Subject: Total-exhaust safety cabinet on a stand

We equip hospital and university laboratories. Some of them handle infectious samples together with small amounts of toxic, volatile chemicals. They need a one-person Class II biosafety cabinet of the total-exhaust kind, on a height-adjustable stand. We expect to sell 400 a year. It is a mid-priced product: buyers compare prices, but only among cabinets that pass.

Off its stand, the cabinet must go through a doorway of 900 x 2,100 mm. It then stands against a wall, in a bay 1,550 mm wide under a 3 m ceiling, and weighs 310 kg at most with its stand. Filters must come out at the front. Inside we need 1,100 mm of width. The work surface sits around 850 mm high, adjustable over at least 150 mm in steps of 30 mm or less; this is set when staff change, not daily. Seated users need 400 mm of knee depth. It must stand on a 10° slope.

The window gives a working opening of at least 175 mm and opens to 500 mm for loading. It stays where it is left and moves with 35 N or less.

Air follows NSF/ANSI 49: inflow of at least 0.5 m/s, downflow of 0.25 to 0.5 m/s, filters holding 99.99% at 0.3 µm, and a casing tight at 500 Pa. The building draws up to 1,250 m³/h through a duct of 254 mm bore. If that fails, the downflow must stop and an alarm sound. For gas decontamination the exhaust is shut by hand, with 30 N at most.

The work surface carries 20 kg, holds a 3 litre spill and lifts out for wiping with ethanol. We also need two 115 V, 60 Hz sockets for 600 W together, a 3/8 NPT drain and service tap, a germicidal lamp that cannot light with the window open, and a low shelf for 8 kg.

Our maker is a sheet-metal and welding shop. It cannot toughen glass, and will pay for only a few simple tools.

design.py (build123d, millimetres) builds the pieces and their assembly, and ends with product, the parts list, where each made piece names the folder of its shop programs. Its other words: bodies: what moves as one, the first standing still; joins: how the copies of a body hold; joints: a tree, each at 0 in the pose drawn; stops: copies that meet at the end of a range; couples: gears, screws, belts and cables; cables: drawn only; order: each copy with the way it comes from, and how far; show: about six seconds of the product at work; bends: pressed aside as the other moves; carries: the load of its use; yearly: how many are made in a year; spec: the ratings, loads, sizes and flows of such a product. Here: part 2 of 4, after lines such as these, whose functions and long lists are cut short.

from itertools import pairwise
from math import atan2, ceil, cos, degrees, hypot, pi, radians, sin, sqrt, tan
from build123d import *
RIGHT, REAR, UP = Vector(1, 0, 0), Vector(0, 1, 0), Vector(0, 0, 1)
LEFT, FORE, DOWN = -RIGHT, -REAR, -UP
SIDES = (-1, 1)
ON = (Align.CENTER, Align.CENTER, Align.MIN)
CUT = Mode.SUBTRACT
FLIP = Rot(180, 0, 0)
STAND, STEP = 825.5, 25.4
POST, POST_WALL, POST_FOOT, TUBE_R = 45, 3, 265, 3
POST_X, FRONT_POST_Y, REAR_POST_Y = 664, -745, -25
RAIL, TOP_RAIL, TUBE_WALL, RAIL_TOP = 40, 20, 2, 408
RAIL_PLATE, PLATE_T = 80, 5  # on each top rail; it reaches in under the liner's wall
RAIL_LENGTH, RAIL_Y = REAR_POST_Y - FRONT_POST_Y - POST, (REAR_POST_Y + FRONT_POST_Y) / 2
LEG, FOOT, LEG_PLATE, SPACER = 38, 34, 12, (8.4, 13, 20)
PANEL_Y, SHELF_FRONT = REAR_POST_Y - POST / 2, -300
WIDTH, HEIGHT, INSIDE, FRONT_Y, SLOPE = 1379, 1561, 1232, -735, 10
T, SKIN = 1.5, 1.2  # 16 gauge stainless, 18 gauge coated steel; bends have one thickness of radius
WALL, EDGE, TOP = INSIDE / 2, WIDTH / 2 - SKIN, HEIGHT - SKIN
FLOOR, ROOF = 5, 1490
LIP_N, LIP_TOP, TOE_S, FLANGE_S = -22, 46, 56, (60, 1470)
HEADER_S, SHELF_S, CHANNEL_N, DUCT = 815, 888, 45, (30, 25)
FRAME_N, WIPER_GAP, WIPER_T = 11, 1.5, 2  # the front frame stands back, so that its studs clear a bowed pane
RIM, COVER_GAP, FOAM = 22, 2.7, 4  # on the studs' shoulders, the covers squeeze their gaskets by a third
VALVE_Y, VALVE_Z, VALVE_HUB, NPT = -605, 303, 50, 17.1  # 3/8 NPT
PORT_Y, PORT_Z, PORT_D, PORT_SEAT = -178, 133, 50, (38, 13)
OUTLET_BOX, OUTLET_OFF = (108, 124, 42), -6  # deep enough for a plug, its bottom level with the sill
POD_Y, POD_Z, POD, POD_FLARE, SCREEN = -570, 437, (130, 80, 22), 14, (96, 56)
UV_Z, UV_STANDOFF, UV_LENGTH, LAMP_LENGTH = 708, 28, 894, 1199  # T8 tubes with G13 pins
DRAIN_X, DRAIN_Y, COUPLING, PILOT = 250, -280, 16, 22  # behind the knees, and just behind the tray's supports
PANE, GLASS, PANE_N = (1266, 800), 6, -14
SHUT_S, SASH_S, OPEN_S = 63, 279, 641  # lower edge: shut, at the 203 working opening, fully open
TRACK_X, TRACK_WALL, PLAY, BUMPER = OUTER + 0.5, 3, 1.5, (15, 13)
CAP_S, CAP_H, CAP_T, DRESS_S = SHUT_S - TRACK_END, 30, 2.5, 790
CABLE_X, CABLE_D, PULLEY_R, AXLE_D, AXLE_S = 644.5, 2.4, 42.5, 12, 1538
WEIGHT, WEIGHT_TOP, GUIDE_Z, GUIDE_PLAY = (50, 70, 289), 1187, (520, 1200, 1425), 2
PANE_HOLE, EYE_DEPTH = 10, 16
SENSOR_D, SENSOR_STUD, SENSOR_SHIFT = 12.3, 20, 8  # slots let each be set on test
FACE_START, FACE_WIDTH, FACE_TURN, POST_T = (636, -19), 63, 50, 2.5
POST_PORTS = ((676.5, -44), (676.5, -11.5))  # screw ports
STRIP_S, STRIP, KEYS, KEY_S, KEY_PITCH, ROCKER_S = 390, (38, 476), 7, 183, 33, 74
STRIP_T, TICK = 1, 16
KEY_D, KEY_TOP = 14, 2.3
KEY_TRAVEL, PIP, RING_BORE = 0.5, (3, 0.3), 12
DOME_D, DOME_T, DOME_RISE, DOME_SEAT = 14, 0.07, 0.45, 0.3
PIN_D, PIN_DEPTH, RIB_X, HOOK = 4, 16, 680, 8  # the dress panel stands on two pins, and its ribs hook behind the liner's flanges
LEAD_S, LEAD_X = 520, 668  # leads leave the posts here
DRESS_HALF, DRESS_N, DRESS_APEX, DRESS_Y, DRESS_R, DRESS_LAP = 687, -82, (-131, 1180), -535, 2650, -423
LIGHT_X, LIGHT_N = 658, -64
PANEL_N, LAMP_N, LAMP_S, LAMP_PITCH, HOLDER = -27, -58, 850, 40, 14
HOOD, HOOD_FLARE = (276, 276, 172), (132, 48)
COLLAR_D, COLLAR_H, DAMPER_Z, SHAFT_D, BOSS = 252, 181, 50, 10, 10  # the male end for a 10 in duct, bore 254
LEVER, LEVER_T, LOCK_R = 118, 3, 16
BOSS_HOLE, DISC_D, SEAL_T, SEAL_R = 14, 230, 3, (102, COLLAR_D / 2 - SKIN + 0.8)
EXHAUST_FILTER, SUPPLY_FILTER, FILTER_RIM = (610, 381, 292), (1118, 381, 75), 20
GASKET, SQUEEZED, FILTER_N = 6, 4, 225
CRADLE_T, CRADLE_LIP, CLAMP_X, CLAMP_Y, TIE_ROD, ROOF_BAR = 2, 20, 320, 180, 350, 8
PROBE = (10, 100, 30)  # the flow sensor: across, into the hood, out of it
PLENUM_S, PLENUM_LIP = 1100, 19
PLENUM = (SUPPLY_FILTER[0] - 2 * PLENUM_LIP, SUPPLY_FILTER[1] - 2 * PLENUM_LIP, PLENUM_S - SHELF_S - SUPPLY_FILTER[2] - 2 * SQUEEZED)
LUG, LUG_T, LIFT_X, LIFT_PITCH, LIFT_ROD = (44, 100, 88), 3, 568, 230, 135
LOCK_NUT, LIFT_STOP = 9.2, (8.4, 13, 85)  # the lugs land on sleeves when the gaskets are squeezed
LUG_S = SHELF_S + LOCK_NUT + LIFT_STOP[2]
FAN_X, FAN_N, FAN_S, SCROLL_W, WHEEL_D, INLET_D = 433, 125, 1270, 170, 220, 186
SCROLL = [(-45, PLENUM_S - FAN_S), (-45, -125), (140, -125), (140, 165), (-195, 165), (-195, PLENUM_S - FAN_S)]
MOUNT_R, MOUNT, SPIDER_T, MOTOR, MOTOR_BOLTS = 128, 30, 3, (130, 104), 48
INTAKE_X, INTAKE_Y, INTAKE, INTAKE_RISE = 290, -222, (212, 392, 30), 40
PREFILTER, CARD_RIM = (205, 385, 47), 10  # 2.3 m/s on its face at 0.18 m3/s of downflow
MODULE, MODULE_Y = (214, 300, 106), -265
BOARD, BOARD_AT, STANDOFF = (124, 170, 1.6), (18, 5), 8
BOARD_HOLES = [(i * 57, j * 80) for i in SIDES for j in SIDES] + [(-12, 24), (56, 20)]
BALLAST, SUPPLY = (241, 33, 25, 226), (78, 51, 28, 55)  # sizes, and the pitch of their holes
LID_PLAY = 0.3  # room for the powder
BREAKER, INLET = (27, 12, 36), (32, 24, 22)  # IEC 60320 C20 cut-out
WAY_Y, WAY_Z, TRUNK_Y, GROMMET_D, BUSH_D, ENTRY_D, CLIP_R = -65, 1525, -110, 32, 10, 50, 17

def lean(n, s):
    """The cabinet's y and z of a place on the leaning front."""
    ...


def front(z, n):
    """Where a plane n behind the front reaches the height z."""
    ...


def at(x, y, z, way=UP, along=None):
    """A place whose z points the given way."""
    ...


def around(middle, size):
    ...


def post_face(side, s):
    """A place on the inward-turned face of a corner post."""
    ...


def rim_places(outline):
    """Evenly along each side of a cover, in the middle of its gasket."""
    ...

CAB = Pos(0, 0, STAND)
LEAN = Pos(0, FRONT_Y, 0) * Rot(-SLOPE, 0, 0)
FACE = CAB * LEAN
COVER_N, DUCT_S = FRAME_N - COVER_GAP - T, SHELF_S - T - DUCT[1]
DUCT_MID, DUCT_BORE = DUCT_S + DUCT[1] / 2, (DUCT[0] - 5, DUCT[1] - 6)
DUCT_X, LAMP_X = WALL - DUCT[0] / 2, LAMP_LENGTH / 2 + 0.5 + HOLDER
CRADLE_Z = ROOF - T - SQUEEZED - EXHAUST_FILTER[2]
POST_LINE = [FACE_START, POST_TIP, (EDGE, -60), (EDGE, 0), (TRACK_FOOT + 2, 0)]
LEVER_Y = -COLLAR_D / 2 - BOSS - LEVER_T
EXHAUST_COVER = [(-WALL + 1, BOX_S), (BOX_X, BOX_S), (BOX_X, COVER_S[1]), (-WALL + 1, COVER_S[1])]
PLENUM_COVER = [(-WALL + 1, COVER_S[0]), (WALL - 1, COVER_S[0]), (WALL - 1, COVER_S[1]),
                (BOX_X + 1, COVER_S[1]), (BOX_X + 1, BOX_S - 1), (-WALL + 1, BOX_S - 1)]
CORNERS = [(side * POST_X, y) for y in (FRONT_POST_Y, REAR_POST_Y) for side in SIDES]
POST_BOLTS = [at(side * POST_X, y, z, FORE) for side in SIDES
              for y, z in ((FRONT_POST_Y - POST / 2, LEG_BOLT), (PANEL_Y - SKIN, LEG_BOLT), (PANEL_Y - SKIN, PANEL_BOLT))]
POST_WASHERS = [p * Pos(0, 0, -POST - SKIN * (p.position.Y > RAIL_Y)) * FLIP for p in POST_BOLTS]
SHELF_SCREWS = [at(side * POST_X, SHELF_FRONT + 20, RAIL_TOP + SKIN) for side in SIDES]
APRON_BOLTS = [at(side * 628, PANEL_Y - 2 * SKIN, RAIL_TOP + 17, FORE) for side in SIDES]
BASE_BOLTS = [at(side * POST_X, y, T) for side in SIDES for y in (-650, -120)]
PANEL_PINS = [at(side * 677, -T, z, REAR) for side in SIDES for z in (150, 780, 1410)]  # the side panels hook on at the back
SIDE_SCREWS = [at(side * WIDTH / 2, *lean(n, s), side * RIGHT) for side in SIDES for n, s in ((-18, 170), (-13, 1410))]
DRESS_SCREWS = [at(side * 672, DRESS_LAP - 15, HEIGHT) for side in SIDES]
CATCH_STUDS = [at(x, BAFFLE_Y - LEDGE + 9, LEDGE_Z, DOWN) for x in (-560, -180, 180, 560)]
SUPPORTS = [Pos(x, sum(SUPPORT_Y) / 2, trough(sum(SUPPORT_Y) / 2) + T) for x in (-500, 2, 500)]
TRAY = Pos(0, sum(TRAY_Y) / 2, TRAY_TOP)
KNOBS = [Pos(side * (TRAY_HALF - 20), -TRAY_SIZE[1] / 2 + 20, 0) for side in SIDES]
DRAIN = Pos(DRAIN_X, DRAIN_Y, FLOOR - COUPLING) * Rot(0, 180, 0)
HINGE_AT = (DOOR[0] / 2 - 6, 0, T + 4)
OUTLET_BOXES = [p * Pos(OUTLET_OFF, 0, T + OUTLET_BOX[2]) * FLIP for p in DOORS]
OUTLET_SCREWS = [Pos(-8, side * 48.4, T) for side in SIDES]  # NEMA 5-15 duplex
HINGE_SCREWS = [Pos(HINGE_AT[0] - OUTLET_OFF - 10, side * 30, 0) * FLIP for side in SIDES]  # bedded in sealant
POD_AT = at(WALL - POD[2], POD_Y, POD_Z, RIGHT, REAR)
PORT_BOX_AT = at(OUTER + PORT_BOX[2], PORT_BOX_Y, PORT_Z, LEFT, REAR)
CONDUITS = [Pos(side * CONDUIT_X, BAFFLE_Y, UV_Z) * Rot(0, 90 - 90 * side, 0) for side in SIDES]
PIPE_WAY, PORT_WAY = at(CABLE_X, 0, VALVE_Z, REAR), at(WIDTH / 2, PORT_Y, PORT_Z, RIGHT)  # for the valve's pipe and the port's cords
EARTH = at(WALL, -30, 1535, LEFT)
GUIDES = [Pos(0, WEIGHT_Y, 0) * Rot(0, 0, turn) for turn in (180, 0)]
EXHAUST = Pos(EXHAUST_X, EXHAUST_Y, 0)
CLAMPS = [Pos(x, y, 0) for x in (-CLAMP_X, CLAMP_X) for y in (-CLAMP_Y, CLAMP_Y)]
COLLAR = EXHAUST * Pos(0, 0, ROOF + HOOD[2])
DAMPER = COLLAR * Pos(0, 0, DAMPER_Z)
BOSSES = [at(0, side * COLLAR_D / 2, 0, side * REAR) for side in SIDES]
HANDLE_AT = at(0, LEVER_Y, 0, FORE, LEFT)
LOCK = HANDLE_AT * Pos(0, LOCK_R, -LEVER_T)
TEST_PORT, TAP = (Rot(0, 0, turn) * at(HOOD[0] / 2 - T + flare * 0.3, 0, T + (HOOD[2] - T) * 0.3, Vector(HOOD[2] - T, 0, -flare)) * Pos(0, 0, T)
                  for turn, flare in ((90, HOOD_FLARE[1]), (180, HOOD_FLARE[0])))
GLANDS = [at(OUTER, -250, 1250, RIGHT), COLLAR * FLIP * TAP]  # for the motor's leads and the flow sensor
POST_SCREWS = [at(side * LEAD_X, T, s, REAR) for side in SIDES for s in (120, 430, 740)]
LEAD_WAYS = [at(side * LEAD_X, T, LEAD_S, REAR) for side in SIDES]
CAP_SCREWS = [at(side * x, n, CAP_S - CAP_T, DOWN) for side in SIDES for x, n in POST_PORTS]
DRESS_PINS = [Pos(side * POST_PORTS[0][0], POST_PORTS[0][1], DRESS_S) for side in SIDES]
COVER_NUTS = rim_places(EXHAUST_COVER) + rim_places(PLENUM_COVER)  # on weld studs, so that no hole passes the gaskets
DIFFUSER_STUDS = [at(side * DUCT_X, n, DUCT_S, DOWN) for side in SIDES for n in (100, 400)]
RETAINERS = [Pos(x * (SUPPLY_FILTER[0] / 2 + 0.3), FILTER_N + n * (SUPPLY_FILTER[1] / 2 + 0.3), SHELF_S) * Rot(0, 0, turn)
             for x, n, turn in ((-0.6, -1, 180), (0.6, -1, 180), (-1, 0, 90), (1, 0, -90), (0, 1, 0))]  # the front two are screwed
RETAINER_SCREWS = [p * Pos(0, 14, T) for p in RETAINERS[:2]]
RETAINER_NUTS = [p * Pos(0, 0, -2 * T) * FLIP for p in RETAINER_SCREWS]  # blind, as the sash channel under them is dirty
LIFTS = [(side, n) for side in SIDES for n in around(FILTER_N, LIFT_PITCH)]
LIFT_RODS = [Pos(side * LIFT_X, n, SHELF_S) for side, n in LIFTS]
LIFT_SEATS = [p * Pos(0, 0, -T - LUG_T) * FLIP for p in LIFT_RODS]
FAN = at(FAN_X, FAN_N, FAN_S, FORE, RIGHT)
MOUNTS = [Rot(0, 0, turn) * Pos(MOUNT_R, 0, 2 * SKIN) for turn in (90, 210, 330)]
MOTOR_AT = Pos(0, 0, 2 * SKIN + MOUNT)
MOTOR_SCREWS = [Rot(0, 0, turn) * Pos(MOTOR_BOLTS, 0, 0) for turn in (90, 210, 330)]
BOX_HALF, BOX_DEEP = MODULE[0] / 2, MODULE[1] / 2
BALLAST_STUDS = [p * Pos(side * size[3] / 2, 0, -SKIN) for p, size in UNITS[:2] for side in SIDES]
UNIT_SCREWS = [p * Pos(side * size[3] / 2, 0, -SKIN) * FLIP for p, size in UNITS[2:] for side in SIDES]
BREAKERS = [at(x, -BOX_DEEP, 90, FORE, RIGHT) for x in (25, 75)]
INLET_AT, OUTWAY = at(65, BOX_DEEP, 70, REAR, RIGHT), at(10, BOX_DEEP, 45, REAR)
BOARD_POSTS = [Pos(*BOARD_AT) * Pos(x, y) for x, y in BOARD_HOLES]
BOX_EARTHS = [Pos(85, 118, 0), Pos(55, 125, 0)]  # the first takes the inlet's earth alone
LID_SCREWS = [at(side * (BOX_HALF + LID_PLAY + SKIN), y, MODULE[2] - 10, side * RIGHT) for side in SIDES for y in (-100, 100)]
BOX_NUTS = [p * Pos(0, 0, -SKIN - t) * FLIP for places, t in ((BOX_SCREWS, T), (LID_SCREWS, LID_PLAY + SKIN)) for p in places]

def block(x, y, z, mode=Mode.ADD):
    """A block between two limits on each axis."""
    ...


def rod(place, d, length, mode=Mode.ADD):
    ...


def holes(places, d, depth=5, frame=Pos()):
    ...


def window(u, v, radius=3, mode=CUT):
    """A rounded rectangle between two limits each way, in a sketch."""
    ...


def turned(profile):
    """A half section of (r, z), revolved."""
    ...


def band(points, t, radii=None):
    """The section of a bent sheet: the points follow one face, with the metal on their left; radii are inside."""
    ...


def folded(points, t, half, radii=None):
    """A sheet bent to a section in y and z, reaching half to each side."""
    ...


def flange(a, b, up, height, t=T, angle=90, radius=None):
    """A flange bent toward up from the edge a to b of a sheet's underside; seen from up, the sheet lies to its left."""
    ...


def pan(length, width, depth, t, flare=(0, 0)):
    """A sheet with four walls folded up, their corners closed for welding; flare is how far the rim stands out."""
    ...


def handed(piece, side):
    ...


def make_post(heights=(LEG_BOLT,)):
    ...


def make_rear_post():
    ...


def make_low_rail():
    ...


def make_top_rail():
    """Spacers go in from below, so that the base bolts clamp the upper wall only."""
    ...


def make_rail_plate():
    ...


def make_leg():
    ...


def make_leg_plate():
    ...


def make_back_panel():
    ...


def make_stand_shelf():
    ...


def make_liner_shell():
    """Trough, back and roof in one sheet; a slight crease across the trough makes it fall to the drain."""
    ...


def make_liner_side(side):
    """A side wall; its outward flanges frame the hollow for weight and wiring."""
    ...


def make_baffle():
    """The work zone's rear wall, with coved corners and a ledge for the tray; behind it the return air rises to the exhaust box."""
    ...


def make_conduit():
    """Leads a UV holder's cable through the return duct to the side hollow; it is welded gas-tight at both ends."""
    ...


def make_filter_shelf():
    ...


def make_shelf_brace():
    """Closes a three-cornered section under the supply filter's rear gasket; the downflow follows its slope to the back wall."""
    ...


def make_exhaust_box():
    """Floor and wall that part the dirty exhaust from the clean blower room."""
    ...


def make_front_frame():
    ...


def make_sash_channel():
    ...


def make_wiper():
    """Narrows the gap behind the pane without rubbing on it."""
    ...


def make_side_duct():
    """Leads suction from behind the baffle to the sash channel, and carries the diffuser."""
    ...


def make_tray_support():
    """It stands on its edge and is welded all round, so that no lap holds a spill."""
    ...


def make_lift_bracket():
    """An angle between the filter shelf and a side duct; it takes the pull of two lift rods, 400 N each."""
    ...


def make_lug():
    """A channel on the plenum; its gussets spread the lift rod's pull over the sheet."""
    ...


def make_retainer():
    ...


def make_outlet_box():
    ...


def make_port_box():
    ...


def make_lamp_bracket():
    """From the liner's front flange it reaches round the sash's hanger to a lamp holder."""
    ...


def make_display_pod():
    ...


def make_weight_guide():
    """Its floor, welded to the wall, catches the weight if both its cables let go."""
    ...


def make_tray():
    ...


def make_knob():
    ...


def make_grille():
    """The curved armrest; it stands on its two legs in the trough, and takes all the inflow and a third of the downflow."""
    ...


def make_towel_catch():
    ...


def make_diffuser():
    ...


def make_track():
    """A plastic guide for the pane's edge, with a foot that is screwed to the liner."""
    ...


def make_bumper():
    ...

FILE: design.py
def make_weight():
    with BuildPart() as weight:
        with BuildSketch():
            RectangleRounded(*WEIGHT[:2], 2)
        extrude(amount=-WEIGHT[2])
        rod(FLIP, 8, EYE_DEPTH, CUT)  # M8
        rod(FLIP, 6.8, EYE_DEPTH + 5, CUT)
    return weight.part


# ---- Outside
def post_holes(side):
    """Places and diameters: corner screws, side screw, the lead's way out, and the keypad's lead or the reset switch."""
    screws = [p * Pos(0, 0, -T) for p in POST_SCREWS] + [LEAN.inverse() * p * Pos(0, 0, -SKIN) for p in SIDE_SCREWS[::2]]
    lead = [(LEAD_WAYS[side > 0] * Pos(0, 0, -T), BUSH_D), (post_face(side, LEAD_S), 10) if side > 0 else (post_face(side, ROCKER_S), 20)]
    return [(p, 3.3) for p in screws if p.position.X * side > 0] + lead


def make_corner_post(side):
    with BuildPart() as profile:
        with BuildSketch(Plane.XY.offset(CAP_S)):
            add(band(POST_LINE, POST_T, [2.5, 2.5, 1]))
            for x, n in POST_PORTS:
                window((x, EDGE - 1), around(n, POST_T), 0.2, Mode.ADD)
                with Locations((x, n)):
                    Circle(4.2)
                    Circle(1.85, mode=CUT)
                window((x - 6, x), around(n, 2), 0.2)
        extrude(amount=DRESS_S - CAP_S)
    with BuildPart() as post:
        add(handed(profile.part, side))
        for place, d in post_holes(side):
            holes([place], d, POST_T + 0.5)
        holes(DRESS_PINS, PIN_D, PIN_DEPTH)
    return post.part


def cap_form(inset):
    """The cap's outside, or a face so far within it, with 1 degree of draft."""
    top = [(TRACK_X, 0), (TRACK_X, FACE_START[1]), *POST_LINE[:4]]
    with BuildPart() as form:
        for drop, shrink in ((0, 1), (12 - inset / 2, 1), (CAP_H - inset, 0.6)):
            with BuildSketch(Plane.XY.offset(CAP_S - drop)):
                Polygon(*[(x, n * shrink) for x, n in top], align=None)
                offset(amount=-inset - (drop + 1) * tan(radians(1)), kind=Kind.INTERSECTION)
        loft(ruled=True)
    return form.part


def make_post_cap(side):
    with BuildPart() as hollow:
        add(cap_form(CAP_T))
        with Locations([Pos(x, n, CAP_S) * FLIP for x, n in POST_PORTS]):
            Cone(6.3, 6.7, CAP_H, align=ON, mode=CUT)
    with BuildPart() as cap:
        add(cap_form(0))
        fillet(cap.edges().filter_by(lambda e: e.center().Z < CAP_S - 0.1 and e.center().Y < -1 and e.center().X > TRACK_X + 1), 2)
        add(hollow.part, mode=CUT)
        holes(CAP_SCREWS[2:], 5.3, 2 * CAP_T)
        with Locations(CAP_SCREWS[2:]):
            Cone(4.8, 5.2, CAP_H, align=ON, mode=CUT)
    return handed(cap.part, side)


def make_height_strip():
    """The left post's strip, with a tick at the sash's working height."""
    with BuildPart() as strip:
        with BuildSketch():
            SlotOverall(*STRIP[::-1], rotation=90)
        extrude(amount=STRIP_T)
        block(around(0, TICK), around(SASH_S - STRIP_S, 0.3), (STRIP_T - 0.3, STRIP_T), CUT)
    return strip.part


DOME_R = (DOME_D**2 / 4 + DOME_RISE**2) / (2 * DOME_RISE)


def make_key_dome():
    """A shallow cap of hard spring strip: it snaps through under the key, and springs back."""
    with BuildPart() as dome:
        with Locations((0, 0, DOME_RISE - DOME_R)):
            Sphere(DOME_R + DOME_T)
            Sphere(DOME_R, mode=CUT)
        rod(Pos(0, 0, -1), DOME_D, 2, Mode.INTERSECT)
    return dome.part


def bowed(inset, before, after):
    """An outline that follows the dress panel's bow, inset behind its face, from the foot to the top."""
    bow = [(y + inset, z) for y, z in (lean(DRESS_N, DRESS_S), lean(*DRESS_APEX), (DRESS_Y, HEIGHT))]
    with BuildSketch() as outline:
        Polygon(*(before + bow + after)[::-1], align=None)
        fillet(outline.vertices().sort_by_distance(bow[1])[0], DRESS_R + SKIN)
    return outline.sketch


def make_side_panel(side):
    rear, top = -SKIN, HEIGHT - 2 * SKIN
    with BuildPart() as panel:
        with BuildSketch(Plane.YZ.offset(EDGE)):
            add(bowed(4, [(rear, 0), (FRONT_Y, 0), lean(0, CAP_S), lean(PANEL_N, CAP_S), lean(PANEL_N, DRESS_S)], [(rear, HEIGHT)]))
            window((FRONT_Y, 10), (top, HEIGHT + 10))
        extrude(amount=SKIN)
        add(flange((WIDTH / 2, rear, top - 2), (WIDTH / 2, rear, 0), LEFT, 22, SKIN))
        add(flange((WIDTH / 2, DRESS_LAP + 2, top), (WIDTH / 2, rear - 2, top), LEFT, 22, SKIN))
        holes(SIDE_SCREWS, 4.5)
        holes(PANEL_PINS, PIN_D + 1)
        if side > 0:
            holes([PORT_WAY], PORT_D)
    return handed(panel.part, side)


def make_dress_panel():
    line = [(DRESS_LAP, HEIGHT), (DRESS_Y, HEIGHT), lean(*DRESS_APEX), lean(DRESS_N, DRESS_S), lean(-20, DRESS_S)]
    with BuildPart() as panel:
        add(folded(line, SKIN, DRESS_HALF, [SKIN, DRESS_R, 3]))
        with Locations(LEAN * Pos(0, LIGHT_N + 30, DRESS_S)):
            Box(2 * LIGHT_X, 60, 10, mode=CUT)  # lets the light down
        holes(DRESS_SCREWS, 4.5)
        holes(DRESS_PINS, PIN_D + 1, frame=LEAN)
    return panel.part


def make_dress_rib():
    """Holds the bow; its hook comes free when the panel is lifted off its pins."""
    s = FLANGE_S[1] + 1
    hook = [(-40, s), (T + 1, s), (T + 1, s - HOOK + 3), (T + 4, s - HOOK), (14, s - HOOK), (14, s + 20), (-40, s + 20)]
    with BuildPart() as rib:
        with BuildSketch(Plane.YZ):
            add(bowed(SKIN + 0.1, [lean(-36, DRESS_S)], [front(HEIGHT, -36)]))
            window((FRONT_Y, 0), (lean(DRESS_N, DRESS_S)[1] + 8, HEIGHT - 8), 1, Mode.INTERSECT)
            Polygon(*[lean(*point) for point in hook], align=None)
        extrude(amount=SKIN)
    return rib.part


# ---- Air
def make_plenum():
    """Open side up; its lips press the supply filter's gasket."""
    length, width, depth = PLENUM
    wall = depth - 2 * SKIN
    with BuildPart() as plenum:
        add(pan(length, width, wall, SKIN))
        for quarter in range(4):
            x, y = (length / 2 - SKIN, width / 2 - SKIN)[::1 - 2 * (quarter % 2)]
            add(flange((x, y - 0.1, wall), (x, 0.1 - y, wall), RIGHT, PLENUM_LIP + SKIN, SKIN).moved(Rot(0, 0, 90 * quarter)))
        with BuildSketch():
            window((FAN_X + SCROLL[-1][0] + SKIN, FAN_X + SCROLL[0][0] - SKIN), (FILTER_N - FAN_N, FILTER_N - FAN_N - SCROLL_W), 1, Mode.ADD)
        extrude(amount=SKIN, mode=CUT)
    return plenum.part


def make_splitter():
    """Turns part of the blower's jet along the plenum."""
    return folded([(-150, 0), (0, 0), (70, 45)], SKIN, PLENUM[1] / 2 - SKIN, [SKIN])


def make_scroll():
    with BuildPart() as scroll:
        with BuildSketch():
            add(band(SCROLL, SKIN, [12, 120, 136, 170]))
        extrude(amount=-SCROLL_W)
    return scroll.part


def make_cheek(opening):
    (left, foot), (right, top) = SCROLL[-1], SCROLL[3]
    with BuildPart() as cheek:
        with BuildSketch():
            Polygon((left - 6, foot), (right + 6, foot), (right + 6, top + 6), (left - 6, top + 6), align=None)
            fillet(vertices().group_by(Axis.Y)[-1], 120)
            Circle(opening / 2, mode=CUT)
        extrude(amount=SKIN)
        if opening > WHEEL_D:
            holes(MOUNTS, 8.7)
    return cheek.part


def make_inlet_ring():
    with BuildPart() as ring:
        add(turned([(INLET_D / 2, 0), (MOUNT_R + 13, 0), (MOUNT_R + 13, SKIN), (INLET_D / 2, SKIN)]))
        holes(MOUNTS, 6.6)
    return ring.part


def make_motor_spider():
    with BuildPart() as spider:
        with BuildSketch():
            Circle(MOTOR_BOLTS + 12)
            with PolarLocations(MOUNT_R / 2, 3, 90):
                SlotCenterToCenter(MOUNT_R, 28)
            Circle(25, mode=CUT)
        extrude(amount=SPIDER_T)
        holes(MOUNTS, 6.6)
        holes(MOTOR_SCREWS, 5.5)
    return spider.part


def make_cradle():
    """Draws the exhaust filter up against the roof. Side lips guide the filter; pushed home to the rear lip, it lies under its seat."""
    length, width, _ = EXHAUST_FILTER
    t, x, y = CRADLE_T, length / 2, CLAMP_Y - 16
    rear, fore = width / 2 + 2 * t, -width / 2 - 2
    with BuildPart() as cradle:
        add(folded([(fore, -CRADLE_LIP), (fore, -t), (rear, -t), (rear, CRADLE_LIP)], t, CLAMP_X + 13))
        for side in SIDES:
            block((side * x, side * (CLAMP_X + 14)), (-y, y), (-t, 0), CUT)
            add(flange((side * x, side * (3 - y), -t), (side * x, side * (y - 3), -t), UP, CRADLE_LIP + t, t))
        with BuildSketch():
            RectangleRounded(length - 2 * FILTER_RIM, width - 2 * FILTER_RIM, 5)
        extrude(amount=-CRADLE_T, mode=CUT)
        holes(CLAMPS, 9)
    return cradle.part


def make_roof_bar():
    """Leads two tie rods' pull along the foot of the hood."""
    y = HOOD[1] / 2 + HOOD_FLARE[1] + 0.5
    with BuildPart() as bar:
        with BuildSketch():
            window(around(0, 2 * CLAMP_X + 30), (y, y + 20), 3, Mode.ADD)
            for side in SIDES:
                window(around(side * CLAMP_X, 30), (CLAMP_Y - 15, y + 20), 3, Mode.ADD)
        extrude(amount=ROOF_BAR)
        holes(CLAMPS, 9, ROOF_BAR)
    return bar.part


def make_cover(outline):
    with BuildPart() as cover:
        with BuildSketch(Plane.XZ.offset(-COVER_N)):
            Polygon(*outline, align=None)
            fillet(vertices(), 3)
        extrude(amount=-T)
        holes(rim_places(outline), 7)
    return cover.part


def make_cover_gasket(outline):
    with BuildPart() as gasket:
        with BuildSketch(Plane.XZ.offset(-COVER_N - T)):
            Polygon(*outline, align=None)
            offset(amount=1 - RIM, kind=Kind.INTERSECTION, mode=CUT)
        extrude(amount=-FOAM)
        holes(rim_places(outline), 9.5, 8)
    return gasket.part


def make_intake_box():
    """Open side up; it gathers the air from under the whole prefilter to the roof's opening."""
    with BuildPart() as box:
        add(pan(*INTAKE[:2], INTAKE_RISE, T))
        with BuildSketch():
            RectangleRounded(INTAKE[0] - 22, INTAKE[1] - 22, 3)
        extrude(amount=T, mode=CUT)
    return box.part


def make_intake_frame():
    """The prefilter stands proud of its rim, and suction seats it."""
    with BuildPart() as frame:
        add(pan(*INTAKE, T))
        with BuildSketch():
            with GridLocations(11, 123, 17, 3):
                SlotOverall(119, 8.5, rotation=90)  # keeps fingers from the blower
        extrude(amount=T, mode=CUT)
    return frame.part


def make_hood():
    """Open side up; it tapers from the exhaust filter to the collar."""
    with BuildPart() as hood:
        add(pan(*HOOD, T, HOOD_FLARE))
        holes([Pos()], COLLAR_D - 2 * SKIN)
        holes([TEST_PORT], 12)
        holes([TAP], 16.5)
    return hood.part


def make_collar():
    with BuildPart() as collar:
        rod(Pos(), COLLAR_D, COLLAR_H)
        rod(Pos(), COLLAR_D - 2 * SKIN, COLLAR_H, CUT)
        holes([at(0, 0, DAMPER_Z, REAR)], BOSS_HOLE, COLLAR_D)
    return collar.part


DAMPER_BOSS = [(SHAFT_D / 2 + 0.05, -1), (BOSS_HOLE / 2 - 0.1, -1), (BOSS_HOLE / 2 - 0.1, 0), (11, 0), (11, BOSS), (SHAFT_D / 2 + 0.05, BOSS)]


def make_damper_boss():
    return turned(DAMPER_BOSS)


def make_quadrant():
    with BuildPart() as plate:
        with BuildSketch():
            RectangleRounded(48, 48, 4)
        extrude(amount=-LEVER_T)
        holes([Pos()], SHAFT_D + 0.5)
        holes([Pos(0, LOCK_R)], 5.1)
    return plate.part


def make_damper_lever():
    """The ends of its slot stop the damper open and shut."""
    with BuildPart() as lever:
        with BuildSketch():
            Circle(24)
            with Locations((LEVER - 14, 0)):
                Circle(14)
            make_hull()
            SlotArc(Edge.make_circle(LOCK_R, start_angle=90, end_angle=180), 5.3, mode=CUT)
            Circle(SHAFT_D / 2 + 0.1, mode=CUT)
        extrude(amount=LEVER_T)
    return lever.part


SHAFT_ENDS = (LEVER_Y - LEVER_T, COLLAR_D / 2 + BOSS)


def make_damper_shaft():
    with BuildPart() as shaft:
        rod(at(0, SHAFT_ENDS[0], 0, REAR), SHAFT_D, SHAFT_ENDS[1] - SHAFT_ENDS[0])
    return shaft.part


def make_damper_disc():
    with BuildPart() as disc:
        rod(Pos(), DISC_D, T)
    return disc.part


def make_damper_seal():
    """A lip of soft closed-cell neoprene that stands out round the disc, and gives against the collar when shut."""
    return make_ring(2 * SEAL_R[0], 2 * SEAL_R[1], SEAL_T)


# ---- Electronics module
def make_module_box():
    with BuildPart() as box:
        add(pan(*MODULE, SKIN))
        for place, size in [(p, BREAKER) for p in BREAKERS] + [(INLET_AT, INLET)]:
            with Locations(place):
                Box(size[0] + 0.2, size[1] + 0.2, 4, mode=CUT)
        holes(UNIT_SCREWS, 3.4)
        holes(BOX_NUTS, 5.4)
        holes(BOARD_POSTS, 4.2)
        holes(BOX_EARTHS + BALLAST_STUDS, 4)
        holes([OUTWAY], ENTRY_D)
        with BuildSketch(Plane(at(-58, BOX_DEEP, 50, REAR, RIGHT))):  # vents, where no drip falls in
            with GridLocations(8, 0, 9, 1):
                SlotOverall(60, 3, rotation=90)
        extrude(amount=-SKIN, mode=CUT)
    return box.part


def make_module_lid():
    y, top = BOX_HALF + LID_PLAY + SKIN, MODULE[2] + 2 * SKIN
    with BuildPart() as lid:
        add(folded([(y, top - 22), (y, top), (-y, top), (-y, top - 22)], SKIN, BOX_DEEP).moved(Rot(0, 0, 90)))
        holes(LID_SCREWS, 4.5)
    return lid.part


def make_board():
    with BuildPart() as board:
        Box(*BOARD, align=ON)
        holes([Pos(x, y) for x, y in BOARD_HOLES], 3.2)
    return board.part


# ---- Bought parts, drawn to their outside sizes
FLATS = {4: 7, 5: 8, 6: 10, 8: 13, 16: 24, NPT: 24}
PAN_HEADS = {3: (5.6, 2.4), 4: (8, 3.1), 4.2: (8, 3.4), 4.8: (9.1, 3.9), 5: (9.5, 3.7)}


def hexagon(flats, height, z=0):
    with BuildPart() as prism:
        with BuildSketch(Plane.XY.offset(z)):
            RegularPolygon(flats / 2, 6, major_radius=False)
        extrude(amount=height)
    return prism.part


def make_screw(d, length, head=None):
    across, high = head or PAN_HEADS[d]
    with BuildPart() as screw:
        add(turned([(0, -length), (d / 2, -length), (d / 2, 0), (across / 2, 0), (across / 2, high / 2), (across / 3, high), (0, high)]))
        with Locations(Pos(0, 0, high), Pos(0, 0, high) * Rot(0, 0, 90)):
            Box(d, d / 5, high, mode=CUT)
    return screw.part


def make_bolt(d, length):
    with BuildPart() as bolt:
        add(hexagon(FLATS[d], 2 * d / 3))
        rod(FLIP, d, length)
    return bolt.part


def make_nut(d, height):
    with BuildPart() as nut:
        add(hexagon(FLATS[d], height))
        rod(Pos(), d, height, CUT)
    return nut.part


def make_ring(bore, outside, height):
    return turned([(bore / 2, 0), (outside / 2, 0), (outside / 2, height), (bore / 2, height)])


def make_pin(d, length):
    return turned([(0, 0), (d / 2, 0), (d / 2, length), (0, length)])


def make_weld_stud(d, length, collar, high=1):
    return turned([(0, 0), (collar / 2, 0), (collar / 2, high), (d / 2, high), (d / 2, length), (0, length)])


def make_stud(d, length):
    return turned([(0, -length), (d / 2, -length), (d / 2, 0), (0, 0)])


def make_dome_nut():
    with BuildPart() as nut:
        add(hexagon(FLATS[8], 6.5))
        rod(Pos(), 12.3, 16)
        fillet(nut.edges().sort_by(Axis.Z)[-1], 6)
        rod(Pos(), 8, 9.6, CUT)
    return nut.part


def make_clinch_nut(d, shank, outside, height):
    return turned([(d / 2, -0.9), (shank / 2, -0.9), (shank / 2, 0), (outside / 2, 0), (outside / 2, height), (d / 2, height)])


def make_blind_nut():
    return turned([(2, -0.9), (2.7, -0.9), (2.7, 0), (4, 0), (4, 10), (0, 10), (0, 8), (2, 8)])


def make_flange_nut():
    with BuildPart() as nut:
        add(make_nut(4, 4))
        add(make_ring(4, 12, 0.8))
    return nut.part


def make_thumb_nut():
    return turned([(2, 0), (4, 0), (4, 5.2), (8, 5.2), (8, 9.2), (2, 9.2)])


def make_wing_nut():
    with BuildPart() as nut:
        with BuildSketch(Plane.XZ):
            Polygon((-4, 2), (4, 2), (12.5, 10), (11, 13), (4, 6.5), (-4, 6.5), (-11, 13), (-12.5, 10), align=None)
        extrude(amount=1, both=True)
        rod(Pos(), 10, 6.5)
        rod(Pos(), 5, 13, CUT)
    return nut.part


def make_foot():
    with BuildPart() as foot:
        add(turned([(0, 0), (12, 0), (13, 1), (13, 22), (6, 22), (6, 75), (0, 75)]))
        add(hexagon(22, 8, 22))
    return foot.part


def make_eye_bolt():
    with BuildPart() as eye:
        add(turned([(0, -13), (4, -13), (4, 0), (10, 0), (8, 6), (0, 6)]))
        with Locations(at(0, 0, 18, REAR)):  # turned so that two cables hang side by side
            Torus(14, 4)
    return eye.part


def make_shoulder_washer():
    """Keeps the screw off the glass."""
    return turned([(3.1, 0.5 - GLASS), (PANE_HOLE / 2 - 0.15, 0.5 - GLASS), (PANE_HOLE / 2 - 0.15, 0), (7, 0), (7, 1), (3.1, 1)])


def make_bush():
    return turned([(AXLE_D / 2 + 0.03, -6), (AXLE_D / 2 + 0.8, -6), (AXLE_D / 2 + 1.3, -T), (AXLE_D / 2 + 1, -T),
                   (AXLE_D / 2 + 1, 0), (11, 0), (11, 2.5), (AXLE_D / 2 + 0.03, 2.5)])


def make_filter(size, rim=FILTER_RIM):
    """Pleated media in a frame."""
    length, width, height = size
    with BuildPart() as pack:
        with BuildSketch():
            Rectangle(length, width)
            Rectangle(length - 2 * rim, width - 2 * rim, mode=CUT)
        extrude(amount=height)
        with Locations((0, 0, height / 2)), GridLocations(30, 0, int((length - 2 * rim) / 30), 1):
            Box(20, width - 2 * rim, height - 10)  # pleats, drawn coarse
    return pack.part


def make_filter_gasket(size):
    """At its free thickness, centred in the gap that it fills."""
    with BuildPart() as gasket:
        with BuildSketch(Plane.XY.offset(SQUEEZED / 2)):
            Rectangle(size[0] - 2, size[1] - 2)
            Rectangle(size[0] - 2 * FILTER_RIM + 4, size[1] - 2 * FILTER_RIM + 4, mode=CUT)
        extrude(amount=GASKET / 2, both=True)
    return gasket.part


def make_motor():
    with BuildPart() as motor:
        rod(FLIP, *MOTOR)
        rod(FLIP * Pos(0, 0, 20), 12.8, MOTOR[1], CUT)
        holes(MOTOR_SCREWS, 5, 12)
    return motor.part


def make_motor_shaft():
    with BuildPart() as shaft:
        rod(FLIP * Pos(0, 0, 20.1), 12.7, 128)
        block((5.5, 7), (-7, 7), (-150, -MOTOR[1] - 4), CUT)  # flat for the set screw
    return shaft.part


def make_wheel():
    """Forward-curved blades between two rings, on a centre disc."""
    half = SCROLL_W / 2 - 8
    with BuildPart() as wheel:
        with PolarLocations(WHEEL_D / 2 - 9, 24), Locations(Rot(0, 0, 35)):
            Box(18, 1, 2 * half)
        for z in (-half, half - 1):
            add(make_ring(INLET_D, WHEEL_D, 1).moved(Pos(0, 0, z)))
        rod(Pos(), WHEEL_D, 1.5)
        rod(FLIP, 31, 24)
        holes([Pos()], 12.7, 30)
        rod(at(0, 0, -12, RIGHT), 6, 20, CUT)
    return wheel.part


def make_mount():
    return turned([(0, -10), (3, -10), (3, 0), (12.5, 0), (12.5, MOUNT), (3, MOUNT), (3, MOUNT + 13), (0, MOUNT + 13)])


def valve_body(profile, hub):
    """A ball valve's body along z, with the seat for its lever toward the front."""
    with BuildPart() as valve:
        add(turned(profile))
        rod(at(0, 0, hub, FORE), 21, 24)
        rod(at(0, 7, hub, FORE), 12, 14, CUT)
        rod(at(0, 0, hub, FORE), 8, 24, CUT)
        rod(Pos(0, 0, -30), 5, 150, CUT)
    return valve.part


def make_service_valve():
    barbs = [point for k in range(8) for point in ((7.2 - 0.4 * k, 76 + 5 * k), (6.2 - 0.4 * k, 81 + 5 * k))]
    groove = [(12, 0), (12, 1.6), (14.6, 1.6), (14.6, 0)]
    return valve_body([(0, -25), (NPT / 2, -25), (NPT / 2, 0), *groove, (19, 0), (19, 3), (17, 4), (12, 24), (10, 24), (10, 30),
                       (11.5, 31), (11.5, 68), *barbs, (0, 116)], VALVE_HUB)


def make_coupling():
    """Its pilot ends flush with the trough's floor."""
    return turned([(NPT / 2, 0), (12.5, 0), (12.5, COUPLING - 2), (22, COUPLING - 2), (22, COUPLING), (PILOT / 2, COUPLING),
                   (PILOT / 2, COUPLING + T), (NPT / 2, COUPLING + T)])


def make_drain_valve():
    return valve_body([(0, -10), (NPT / 2, -10), (NPT / 2, 0), (12, 0), (12, 44), (NPT / 2, 44), (NPT / 2, 34), (0, 34)], 22)


def make_valve_lever():
    with BuildPart() as lever:
        add(turned([(0, -6.9), (5.95, -6.9), (5.95, 6.9), (3.95, 6.9), (3.95, 24.1), (10.5, 24.1), (11, 38), (10, 38), (9.5, 42), (0, 42)]))
        with BuildSketch(Plane.XZ):
            Polygon((8, 26), (60, 35), (62, 47), (8, 37), align=None)
            fillet(vertices().sort_by(Axis.X)[-2:], 3)
        extrude(amount=2, both=True)
        holes([at(0, 0, 0, RIGHT)], 5, 8)
    return lever.part


def make_outlet():
    """NEMA 5-15 duplex receptacle; its face comes through the box's floor."""
    with BuildPart() as outlet:
        block((-16.6, 16.6), (-33.3, 33.3), (-24, 4))
        block((-20, 20), (-54, 54), (-4, 0))
        holes([Pos(0, p.position.Y, 0) for p in OUTLET_SCREWS], 3.5)
        for y in (-19.5, 19.5):
            with Locations((-6.35, y + 3, 4), (6.35, y + 3, 4)):
                Box(2, 8, 32, mode=CUT)
            holes([Pos(0, y - 9, 4)], 5, 16)
    return outlet.part


def make_hinge_base():
    x, _, z = HINGE_AT
    with BuildPart() as base:
        block((x - 16, x + 4), (-40, 40), (T + OUTLET_BOX[2] - T - 6, T + OUTLET_BOX[2] - T))
        for y in ((-40, -25), (25, 40)):
            block((x - 2.5, x + 2.5), y, (z, OUTLET_BOX[2] - 5))
            rod(at(x, y[0], z, REAR), 7, 15)
        rod(at(x, -25, z, REAR), 3, 50)
        holes([at(x - 10, p.position.Y, OUTLET_BOX[2]) for p in HINGE_SCREWS], 3, 7)
    return base.part


def make_hinge_leaf():
    x, _, z = HINGE_AT
    with BuildPart() as leaf:
        block((x - 22, x), (-24.8, 24.8), (T, T + 2))
        rod(at(x, -24.8, z, REAR), 7, 49.6)
        rod(at(x, -25, z, REAR), 3.1, 50, CUT)
    return leaf.part


def make_display():
    with BuildPart() as display:
        Box(SCREEN[0] + 14, SCREEN[1] + 14, 12, align=ON)
    return display.part


def make_keypad():
    """The blower key's dome stands on a ring contact, round a lower centre contact."""
    with BuildPart() as keypad:
        with BuildSketch():
            SlotOverall(*STRIP[::-1], rotation=90)
        extrude(amount=1.5)
        for k in range(1, KEYS):  # the other keys are built alike, and drawn solid
            rod(Pos(0, KEY_S - STRIP_S + k * KEY_PITCH), KEY_D, KEY_TOP)
        rod(Pos(0, KEY_S - STRIP_S, DOME_SEAT), DOME_D + 0.2, 2, CUT)
        rod(Pos(0, KEY_S - STRIP_S, DOME_SEAT + DOME_RISE - KEY_TRAVEL), RING_BORE, 2, CUT)
    return keypad.part


def make_key():
    """An emboss in the keypad's overlay, which is stuck down last; its pip rests on the dome's crown."""
    crown = DOME_SEAT + DOME_RISE + DOME_T
    with BuildPart() as key:
        rod(Pos(0, 0, crown), *PIP)
        rod(Pos(0, 0, crown + PIP[1]), KEY_D, KEY_TOP - crown - PIP[1])
    return key.part


def make_tube(length):
    """A T8 tube with two G13 pins at each end."""
    with BuildPart() as lamp:
        Cylinder(13, length)
        with GridLocations(12.7, 0, 2, 1):
            Cylinder(1.2, length + 14)
    return lamp.part


def pin_slot(y):
    """The way in for a G13 base; its contacts close behind the pins."""
    block((-15, 0), around(y, 1.6), (0, 7.5), CUT)
    block((-7.55, 7.55), around(y, 2.4), (0, 7.5), CUT)


def make_uv_holder():
    with BuildPart() as holder:
        rod(Pos(), 28, HOLDER)
        block((0, UV_STANDOFF), (-10, 10), (0, HOLDER))
        block((UV_STANDOFF - 3, UV_STANDOFF), (-10, 10), (0, HOLDER + 14))
        rod(at(UV_STANDOFF, 0, HOLDER / 2, RIGHT), 9.8, 3)  # locates it, and bushes its lead
        pin_slot(0)
        holes([at(UV_STANDOFF, 0, HOLDER + 7, LEFT)], 4.5)
    return holder.part


def make_lamp_holder():
    with BuildPart() as holder:
        block((-14, 14), around(0, LAMP_PITCH + 28), (0, HOLDER))
        for y in around(0, LAMP_PITCH):
            pin_slot(y)
        holes([Pos(0, side * 8, HOLDER) for side in SIDES], 3, 8)
    return holder.part


def make_sensor():
    with BuildPart() as sensor:
        with BuildSketch():
            window((-8, 8), (-8, SENSOR_STUD + 10), 1, Mode.ADD)
            with Locations((0, SENSOR_STUD)):
                SlotCenterToCenter(SENSOR_SHIFT, 4.3, rotation=90, mode=CUT)
        extrude(amount=5)
        rod(FLIP, SENSOR_D, T)
    return sensor.part


def make_unit(size):
    """A cased unit with two M3 holes in its base."""
    with BuildPart() as unit:
        Box(*size[:3], align=ON)
        holes([Pos(x, 0) for x in around(0, size[3])], 3, 7)
    return unit.part


def make_ballast():
    length, width, height, pitch = BALLAST
    with BuildPart() as ballast:
        Box(length, width, 1, align=ON)
        Box(length - 28, width, height, align=ON)
        holes([Pos(x, 0) for x in around(0, pitch)], 4.5)
    return ballast.part


def make_snap_in(size):
    """A panel part with a bezel in front and two barbs behind the sheet."""
    length, width, depth = size
    with BuildPart() as unit:
        Box(length + 5, width + 4, 2, align=ON)
        block(around(0, length), around(0, width), (-depth, 0))
        with BuildSketch(Plane.XZ):
            Polygon((-length / 2 - 0.6, -SKIN), (-length / 2, -8), (length / 2, -8), (length / 2 + 0.6, -SKIN), align=None)
        extrude(amount=3, both=True)
        if size == INLET:
            block(around(0, length - 3), around(0, width - 3), (-17, 2), CUT)
            with Locations((-6.5, -4, -17), (6.5, -4, -17), (0, 4, -17)):
                Box(5, 2, 14, align=ON)
        else:
            Box(length - 6, width - 2, 5, align=ON)
    return unit.part


def make_rocker():
    with BuildPart() as rocker:
        add(turned([(0, -14), (9.9, -14), (9.9, -8), (10.5, -POST_T), (9.9, -POST_T), (9.9, 0), (0, 0)]))
        Box(22, 28, 2, align=ON)
        with BuildSketch(Plane.YZ):
            Polygon((-9, 2), (9, 2), (9, 6), (0, 3.5), (-9, 3), align=None)
        extrude(amount=6, both=True)
    return rocker.part


def make_grommet(t, d=GROMMET_D):
    r = d / 2
    return turned([(r - 2, -t - 2), (r + 0.2, -t - 2), (r + 0.6, -t), (r, -t), (r, 0), (r + 3, 0), (r + 3, 2), (r - 2, 2)])


def make_clip():
    with BuildPart() as clip:
        Box(28, 28, 2.5, align=ON)
        add(make_ring(2 * CLIP_R - 4, 2 * CLIP_R, 8).moved(at(0, -4, CLIP_R + 0.5, REAR)))
    return clip.part


def make_gland():
    with BuildPart() as gland:
        add(hexagon(19, 3.5))
        add(turned([(0, -8), (8, -8), (8, 5.5), (10.6, 5.5), (10.6, 20), (7.6, 25), (0, 25)]))
        holes([Pos()], PROBE[0], 30)
    return gland.part


def make_test_plug():
    return turned([(0, -6), (6, -6), (6.2, -T), (6.2, 0), (11, 0), (9, 6), (0, 7)])


def make_flow_sensor():
    """The air passes its heated element in a window at the tip."""
    d, inside, outside = PROBE
    with BuildPart() as probe:
        rod(Pos(0, 0, -inside), d, inside + outside)
        block((-d, d), (-2.5, 2.5), (4 - inside, 16 - inside), CUT)
    return probe.part


def make_o_ring():
    with BuildPart() as ring:
        Torus(13, 1)
    return ring.part


if __name__ == "__main__":
    tapping, m3x6, m4x6 = make_screw(4.2, 9.5), make_screw(3, 6), make_screw(4, 6)
    cover_stud, earth_stud, m4_lock_nut = make_weld_stud(4, 10, 9, COVER_GAP), make_weld_stud(4, 10, 9), make_nut(4, 5)
    m8_nut, m6_nut, flange_nut, weld_nut = make_nut(8, LOCK_NUT), make_nut(6, 7), make_flange_nut(), make_nut(8, 6.5)
    m4x8, clinch_nut, thumb_nut = make_screw(4, 8), make_clinch_nut(4, 5.4, 7.9, 2), make_thumb_nut()
    dome_nut, sealing_washer = make_dome_nut(), make_ring(8, 18, 2)
    m8_washer, m4_stud, lever = make_ring(8.4, 16, 1.6), make_pin(4, 12), make_valve_lever()
    post, rear_post, low_rail, top_rail, leg, leg_plate, foot = (
        make_post(), make_rear_post(), make_low_rail(), make_top_rail(), make_leg(), make_leg_plate(), make_foot())

    duct, support, lug, guide, track, bumper = make_side_duct(), make_tray_support(), make_lug(), make_weight_guide(), make_track(), make_bumper()
    outlet_box, supply_gasket, rib = make_outlet_box(), make_filter_gasket(SUPPLY_FILTER), make_dress_rib()
    assembly = Compound(children=[
        *[Pos(x, y, POST_FOOT) * post for x, y in CORNERS[:2]],  # Front post
        *[Pos(x, y, POST_FOOT) * rear_post for x, y in CORNERS[2:]],  # Rear post
        *[at(side * POST_X, PANEL_Y, RAIL_TOP - RAIL / 2, FORE, RIGHT) * low_rail for side in SIDES],  # Low rail
        *[at(side * POST_X, PANEL_Y, STAND - PLATE_T - TOP_RAIL / 2, FORE, RIGHT) * top_rail for side in SIDES],  # Top rail
        *[Pos(0, RAIL_Y, STAND) * Rot(0, 0, turn) * make_rail_plate() for turn in (180, 0)],  # Rail plate
        *[Pos(x, y, FOOT + LEG_PLATE) * leg for x, y in CORNERS],  # Leg
        *[Pos(x, y, FOOT) * leg_plate for x, y in CORNERS],  # Leg plate
        *[Pos(x, y, 0) * foot for x, y in CORNERS],  # Foot
        Pos() * make_back_panel(),  # Back panel
        Pos() * make_stand_shelf(),  # Stand shelf
        *[p * make_bolt(8, 60) for p in POST_BOLTS],  # Post bolt
        *[p * m8_washer for p in POST_WASHERS],  # Post washer
        *[p * Pos(0, 0, 1.6) * m8_nut for p in POST_WASHERS],  # Post nut
        *[p * make_screw(4.8, 16) for p in SHELF_SCREWS],  # Shelf screw
        *[p * make_bolt(6, 12) for p in APRON_BOLTS],  # Panel bolt
        *[p * Pos(0, 0, -2 * SKIN) * FLIP * m6_nut for p in APRON_BOLTS],  # Panel nut
        *[CAB * p * m8_washer for p in BASE_BOLTS],  # Base washer
        *[CAB * p * Pos(0, 0, 1.6) * make_bolt(8, 45) for p in BASE_BOLTS],  # Base bolt
        *[CAB * p * Pos(0, 0, -T - PLATE_T - TUBE_WALL) * FLIP * make_ring(*SPACER) for p in BASE_BOLTS],  # Base spacer
        *[CAB * p * Pos(0, 0, -T - PLATE_T - TUBE_WALL - SPACER[2]) * FLIP * m8_nut for p in BASE_BOLTS],  # Base nut

        CAB * make_liner_shell(),  # Liner shell
        CAB * make_liner_side(-1),  # Left liner side
        CAB * make_liner_side(1),  # Right liner side
        *[CAB * p * make_pin(PIN_D, 8) for p in PANEL_PINS],  # Panel pin
        CAB * make_baffle(),  # Baffle
        *[CAB * p * make_conduit() for p in CONDUITS],  # Conduit
        CAB * make_filter_shelf(),  # Filter shelf
        CAB * make_shelf_brace(),  # Shelf brace
        CAB * make_exhaust_box(),  # Exhaust box
        FACE * make_front_frame(),  # Front frame
        *[FACE * p * Pos(0, 0, COVER_N - FRAME_N) * cover_stud for p in COVER_NUTS],  # Cover stud
        FACE * make_sash_channel(),  # Sash channel
        *[FACE * at(side * DUCT_X, CHANNEL_N, DUCT_MID, REAR, RIGHT) * duct for side in SIDES],  # Side duct
        *[CAB * p * Rot(0, 0, 90) * support for p in SUPPORTS],  # Tray support
        *[FACE * Pos(side * (WALL - DUCT[0]), FILTER_N, SHELF_S - T) * Rot(0, 0, -90 * side) * make_lift_bracket() for side in SIDES],  # Lift bracket
        *[FACE * Pos(0, 0, LAMP_S) * Rot(0, turn, 0) * make_lamp_bracket() for turn in (180, 0)],  # Lamp bracket
        CAB * PORT_BOX_AT * make_port_box(),  # Port box
        *[CAB * p * outlet_box for p in OUTLET_BOXES],  # Outlet box
        CAB * POD_AT * make_display_pod(),  # Display pod
        *[CAB * p * guide for p in GUIDES],  # Weight guide
        CAB * DRAIN * FLIP * make_coupling(),  # Drain coupling
        CAB * EARTH * make_weld_stud(6, 16, 12),  # Liner earth stud
        CAB * EARTH * Pos(0, 0, 1) * m6_nut,  # Liner earth nut
        CAB * Pos(INTAKE_X, INTAKE_Y, ROOF + INTAKE_RISE) * FLIP * make_intake_box(),  # Intake box
        CAB * Pos(INTAKE_X, INTAKE_Y, ROOF + INTAKE_RISE) * make_intake_frame(),  # Intake frame
        CAB * Pos(INTAKE_X, INTAKE_Y, ROOF + INTAKE_RISE + T) * make_filter(PREFILTER, CARD_RIM),  # Prefilter

        CAB * COLLAR * FLIP * make_hood(),  # Exhaust hood
        CAB * COLLAR * FLIP * TEST_PORT * make_test_plug(),  # Test plug
        CAB * GLANDS[1] * make_flow_sensor(),  # Flow sensor
        CAB * COLLAR * make_collar(),  # Collar
        *[CAB * DAMPER * p * make_damper_boss() for p in BOSSES],  # Damper boss
        CAB * DAMPER * HANDLE_AT * make_quadrant(),  # Quadrant
        CAB * DAMPER * LOCK * FLIP * make_bolt(5, 16),  # Quadrant bolt
        CAB * DAMPER * HANDLE_AT * make_damper_lever(),  # Damper lever
        CAB * DAMPER * LOCK * Pos(0, 0, 2 * LEVER_T) * make_wing_nut(),  # Wing nut
        CAB * DAMPER * make_damper_shaft(),  # Damper shaft
        CAB * DAMPER * at(SHAFT_D / 2, 0, 0, RIGHT) * make_damper_disc(),  # Damper disc
        CAB * DAMPER * at(SHAFT_D / 2 + T, 0, 0, RIGHT) * make_damper_seal(),  # Damper seal

        CAB * EXHAUST * Pos(0, 0, CRADLE_Z) * make_cradle(),  # Filter cradle
        *[CAB * EXHAUST * p * Pos(0, 0, CRADLE_Z - CRADLE_T) * FLIP * weld_nut for p in CLAMPS],  # Cradle nut
        CAB * EXHAUST * Pos(0, 0, CRADLE_Z) * make_filter(EXHAUST_FILTER),  # Exhaust filter
        CAB * EXHAUST * Pos(0, 0, ROOF - T - SQUEEZED) * make_filter_gasket(EXHAUST_FILTER),  # Exhaust gasket
        *[CAB * EXHAUST * Pos(0, 0, ROOF) * Rot(0, 0, turn) * make_roof_bar() for turn in (0, 180)],  # Roof bar
        *[CAB * EXHAUST * p * Pos(0, 0, ROOF + ROOF_BAR) * sealing_washer for p in CLAMPS],  # Sealing washer
        *[FACE * p * sealing_washer for p in LIFT_SEATS],  # Sealing washer
        *[CAB * EXHAUST * p * Pos(0, 0, ROOF + ROOF_BAR + 11.5) * make_stud(8, TIE_ROD) for p in CLAMPS],  # Tie rod
        *[CAB * EXHAUST * p * Pos(0, 0, ROOF + ROOF_BAR + 2) * dome_nut for p in CLAMPS],  # Dome nut
        *[FACE * p * Pos(0, 0, 2) * dome_nut for p in LIFT_SEATS],  # Dome nut
        FACE * Pos(0, FILTER_N, SHELF_S + SQUEEZED) * make_filter(SUPPLY_FILTER),  # Supply filter
        FACE * Pos(0, FILTER_N, SHELF_S + SQUEEZED) * FLIP * supply_gasket,  # Supply gasket-1
        FACE * Pos(0, FILTER_N, SHELF_S + SQUEEZED + SUPPLY_FILTER[2]) * supply_gasket,  # Supply gasket-2
        *[FACE * p * make_retainer() for p in RETAINERS],  # Filter retainer
        *[FACE * p * m4x8 for p in RETAINER_SCREWS],  # Retainer screw
        *[FACE * p * make_blind_nut() for p in RETAINER_NUTS],  # Retainer nut
        FACE * Pos(0, FILTER_N, PLENUM_S) * FLIP * make_plenum(),  # Plenum
        FACE * Pos(FAN_X - 130, FILTER_N, PLENUM_S - 70) * Rot(0, 0, -90) * make_splitter(),  # Splitter
        *[FACE * Pos(side * PLENUM[0] / 2, n, LUG_S) * Rot(0, 0, 90 - side * 90) * FLIP * lug for side, n in LIFTS],  # Plenum lug
        *[FACE * p * Pos(0, 0, LUG_S + LUG_T - SHELF_S) * weld_nut for p in LIFT_RODS],  # Lug nut
        *[FACE * p * Pos(0, 0, 11.5) * make_stud(8, LIFT_ROD) for p in LIFT_SEATS],  # Lift rod
        *[FACE * p * m8_nut for p in LIFT_RODS],  # Lift collar nut
        *[FACE * p * Pos(0, 0, LOCK_NUT) * make_ring(*LIFT_STOP) for p in LIFT_RODS],  # Lift stop
        FACE * FAN * make_scroll(),  # Scroll
        FACE * FAN * make_cheek(WHEEL_D + 8),  # Front cheek
        FACE * FAN * Pos(0, 0, -SCROLL_W - SKIN) * make_cheek(INLET_D),  # Rear cheek
        *[FACE * FAN * p * Pos(0, 0, -2 * SKIN) * FLIP * make_clinch_nut(6, 8.7, 11, 4) for p in MOUNTS],  # Cheek nut
        FACE * FAN * Pos(0, 0, SKIN) * make_inlet_ring(),  # Inlet ring
        *[FACE * FAN * p * make_mount() for p in MOUNTS],  # Motor mount
        FACE * FAN * MOTOR_AT * make_motor_spider(),  # Motor spider
        *[FACE * FAN * p * Pos(0, 0, MOUNT + SPIDER_T) * m6_nut for p in MOUNTS],  # Spider nut
        FACE * FAN * MOTOR_AT * make_motor(),  # Motor
        FACE * FAN * MOTOR_AT * make_motor_shaft(),  # Motor shaft
        *[FACE * FAN * MOTOR_AT * p * Pos(0, 0, SPIDER_T) * make_screw(5, 12) for p in MOTOR_SCREWS],  # Motor screw
        FACE * FAN * Pos(0, 0, -SCROLL_W / 2) * make_wheel(),  # Blower wheel
        FACE * FAN * at(15.5, 0, -SCROLL_W / 2 - 12, RIGHT) * make_stud(6, 10),  # Set screw
        FACE * make_cover(EXHAUST_COVER),  # Exhaust cover
        FACE * make_cover_gasket(EXHAUST_COVER),  # Exhaust cover gasket
        FACE * make_cover(PLENUM_COVER),  # Plenum cover
        FACE * make_cover_gasket(PLENUM_COVER),  # Plenum cover gasket
        *[FACE * p * flange_nut for p in COVER_NUTS],  # Cover nut

        CAB * make_towel_catch(),  # Towel catch
        *[CAB * p * m4_stud for p in CATCH_STUDS],  # Catch stud
        *[CAB * p * Pos(0, 0, 2 * T) * thumb_nut for p in CATCH_STUDS],  # Thumb nut
        FACE * make_diffuser(),  # Diffuser
        *[FACE * p * make_weld_stud(4, 10, 5.5) for p in DIFFUSER_STUDS],  # Diffuser stud
        *[FACE * p * Pos(0, 0, SKIN) * thumb_nut for p in DIFFUSER_STUDS],  # Thumb nut
        FACE * Pos(0, 0, HEADER_S) * make_wiper(),  # Sash wiper
        CAB * TRAY * make_tray(),  # Work tray
        *[CAB * TRAY * p * make_knob() for p in KNOBS],  # Tray knob
        *[CAB * TRAY * p * Pos(0, 0, -T) * FLIP * m4x8 for p in KNOBS],  # Knob screw
        CAB * make_grille(),  # Grille
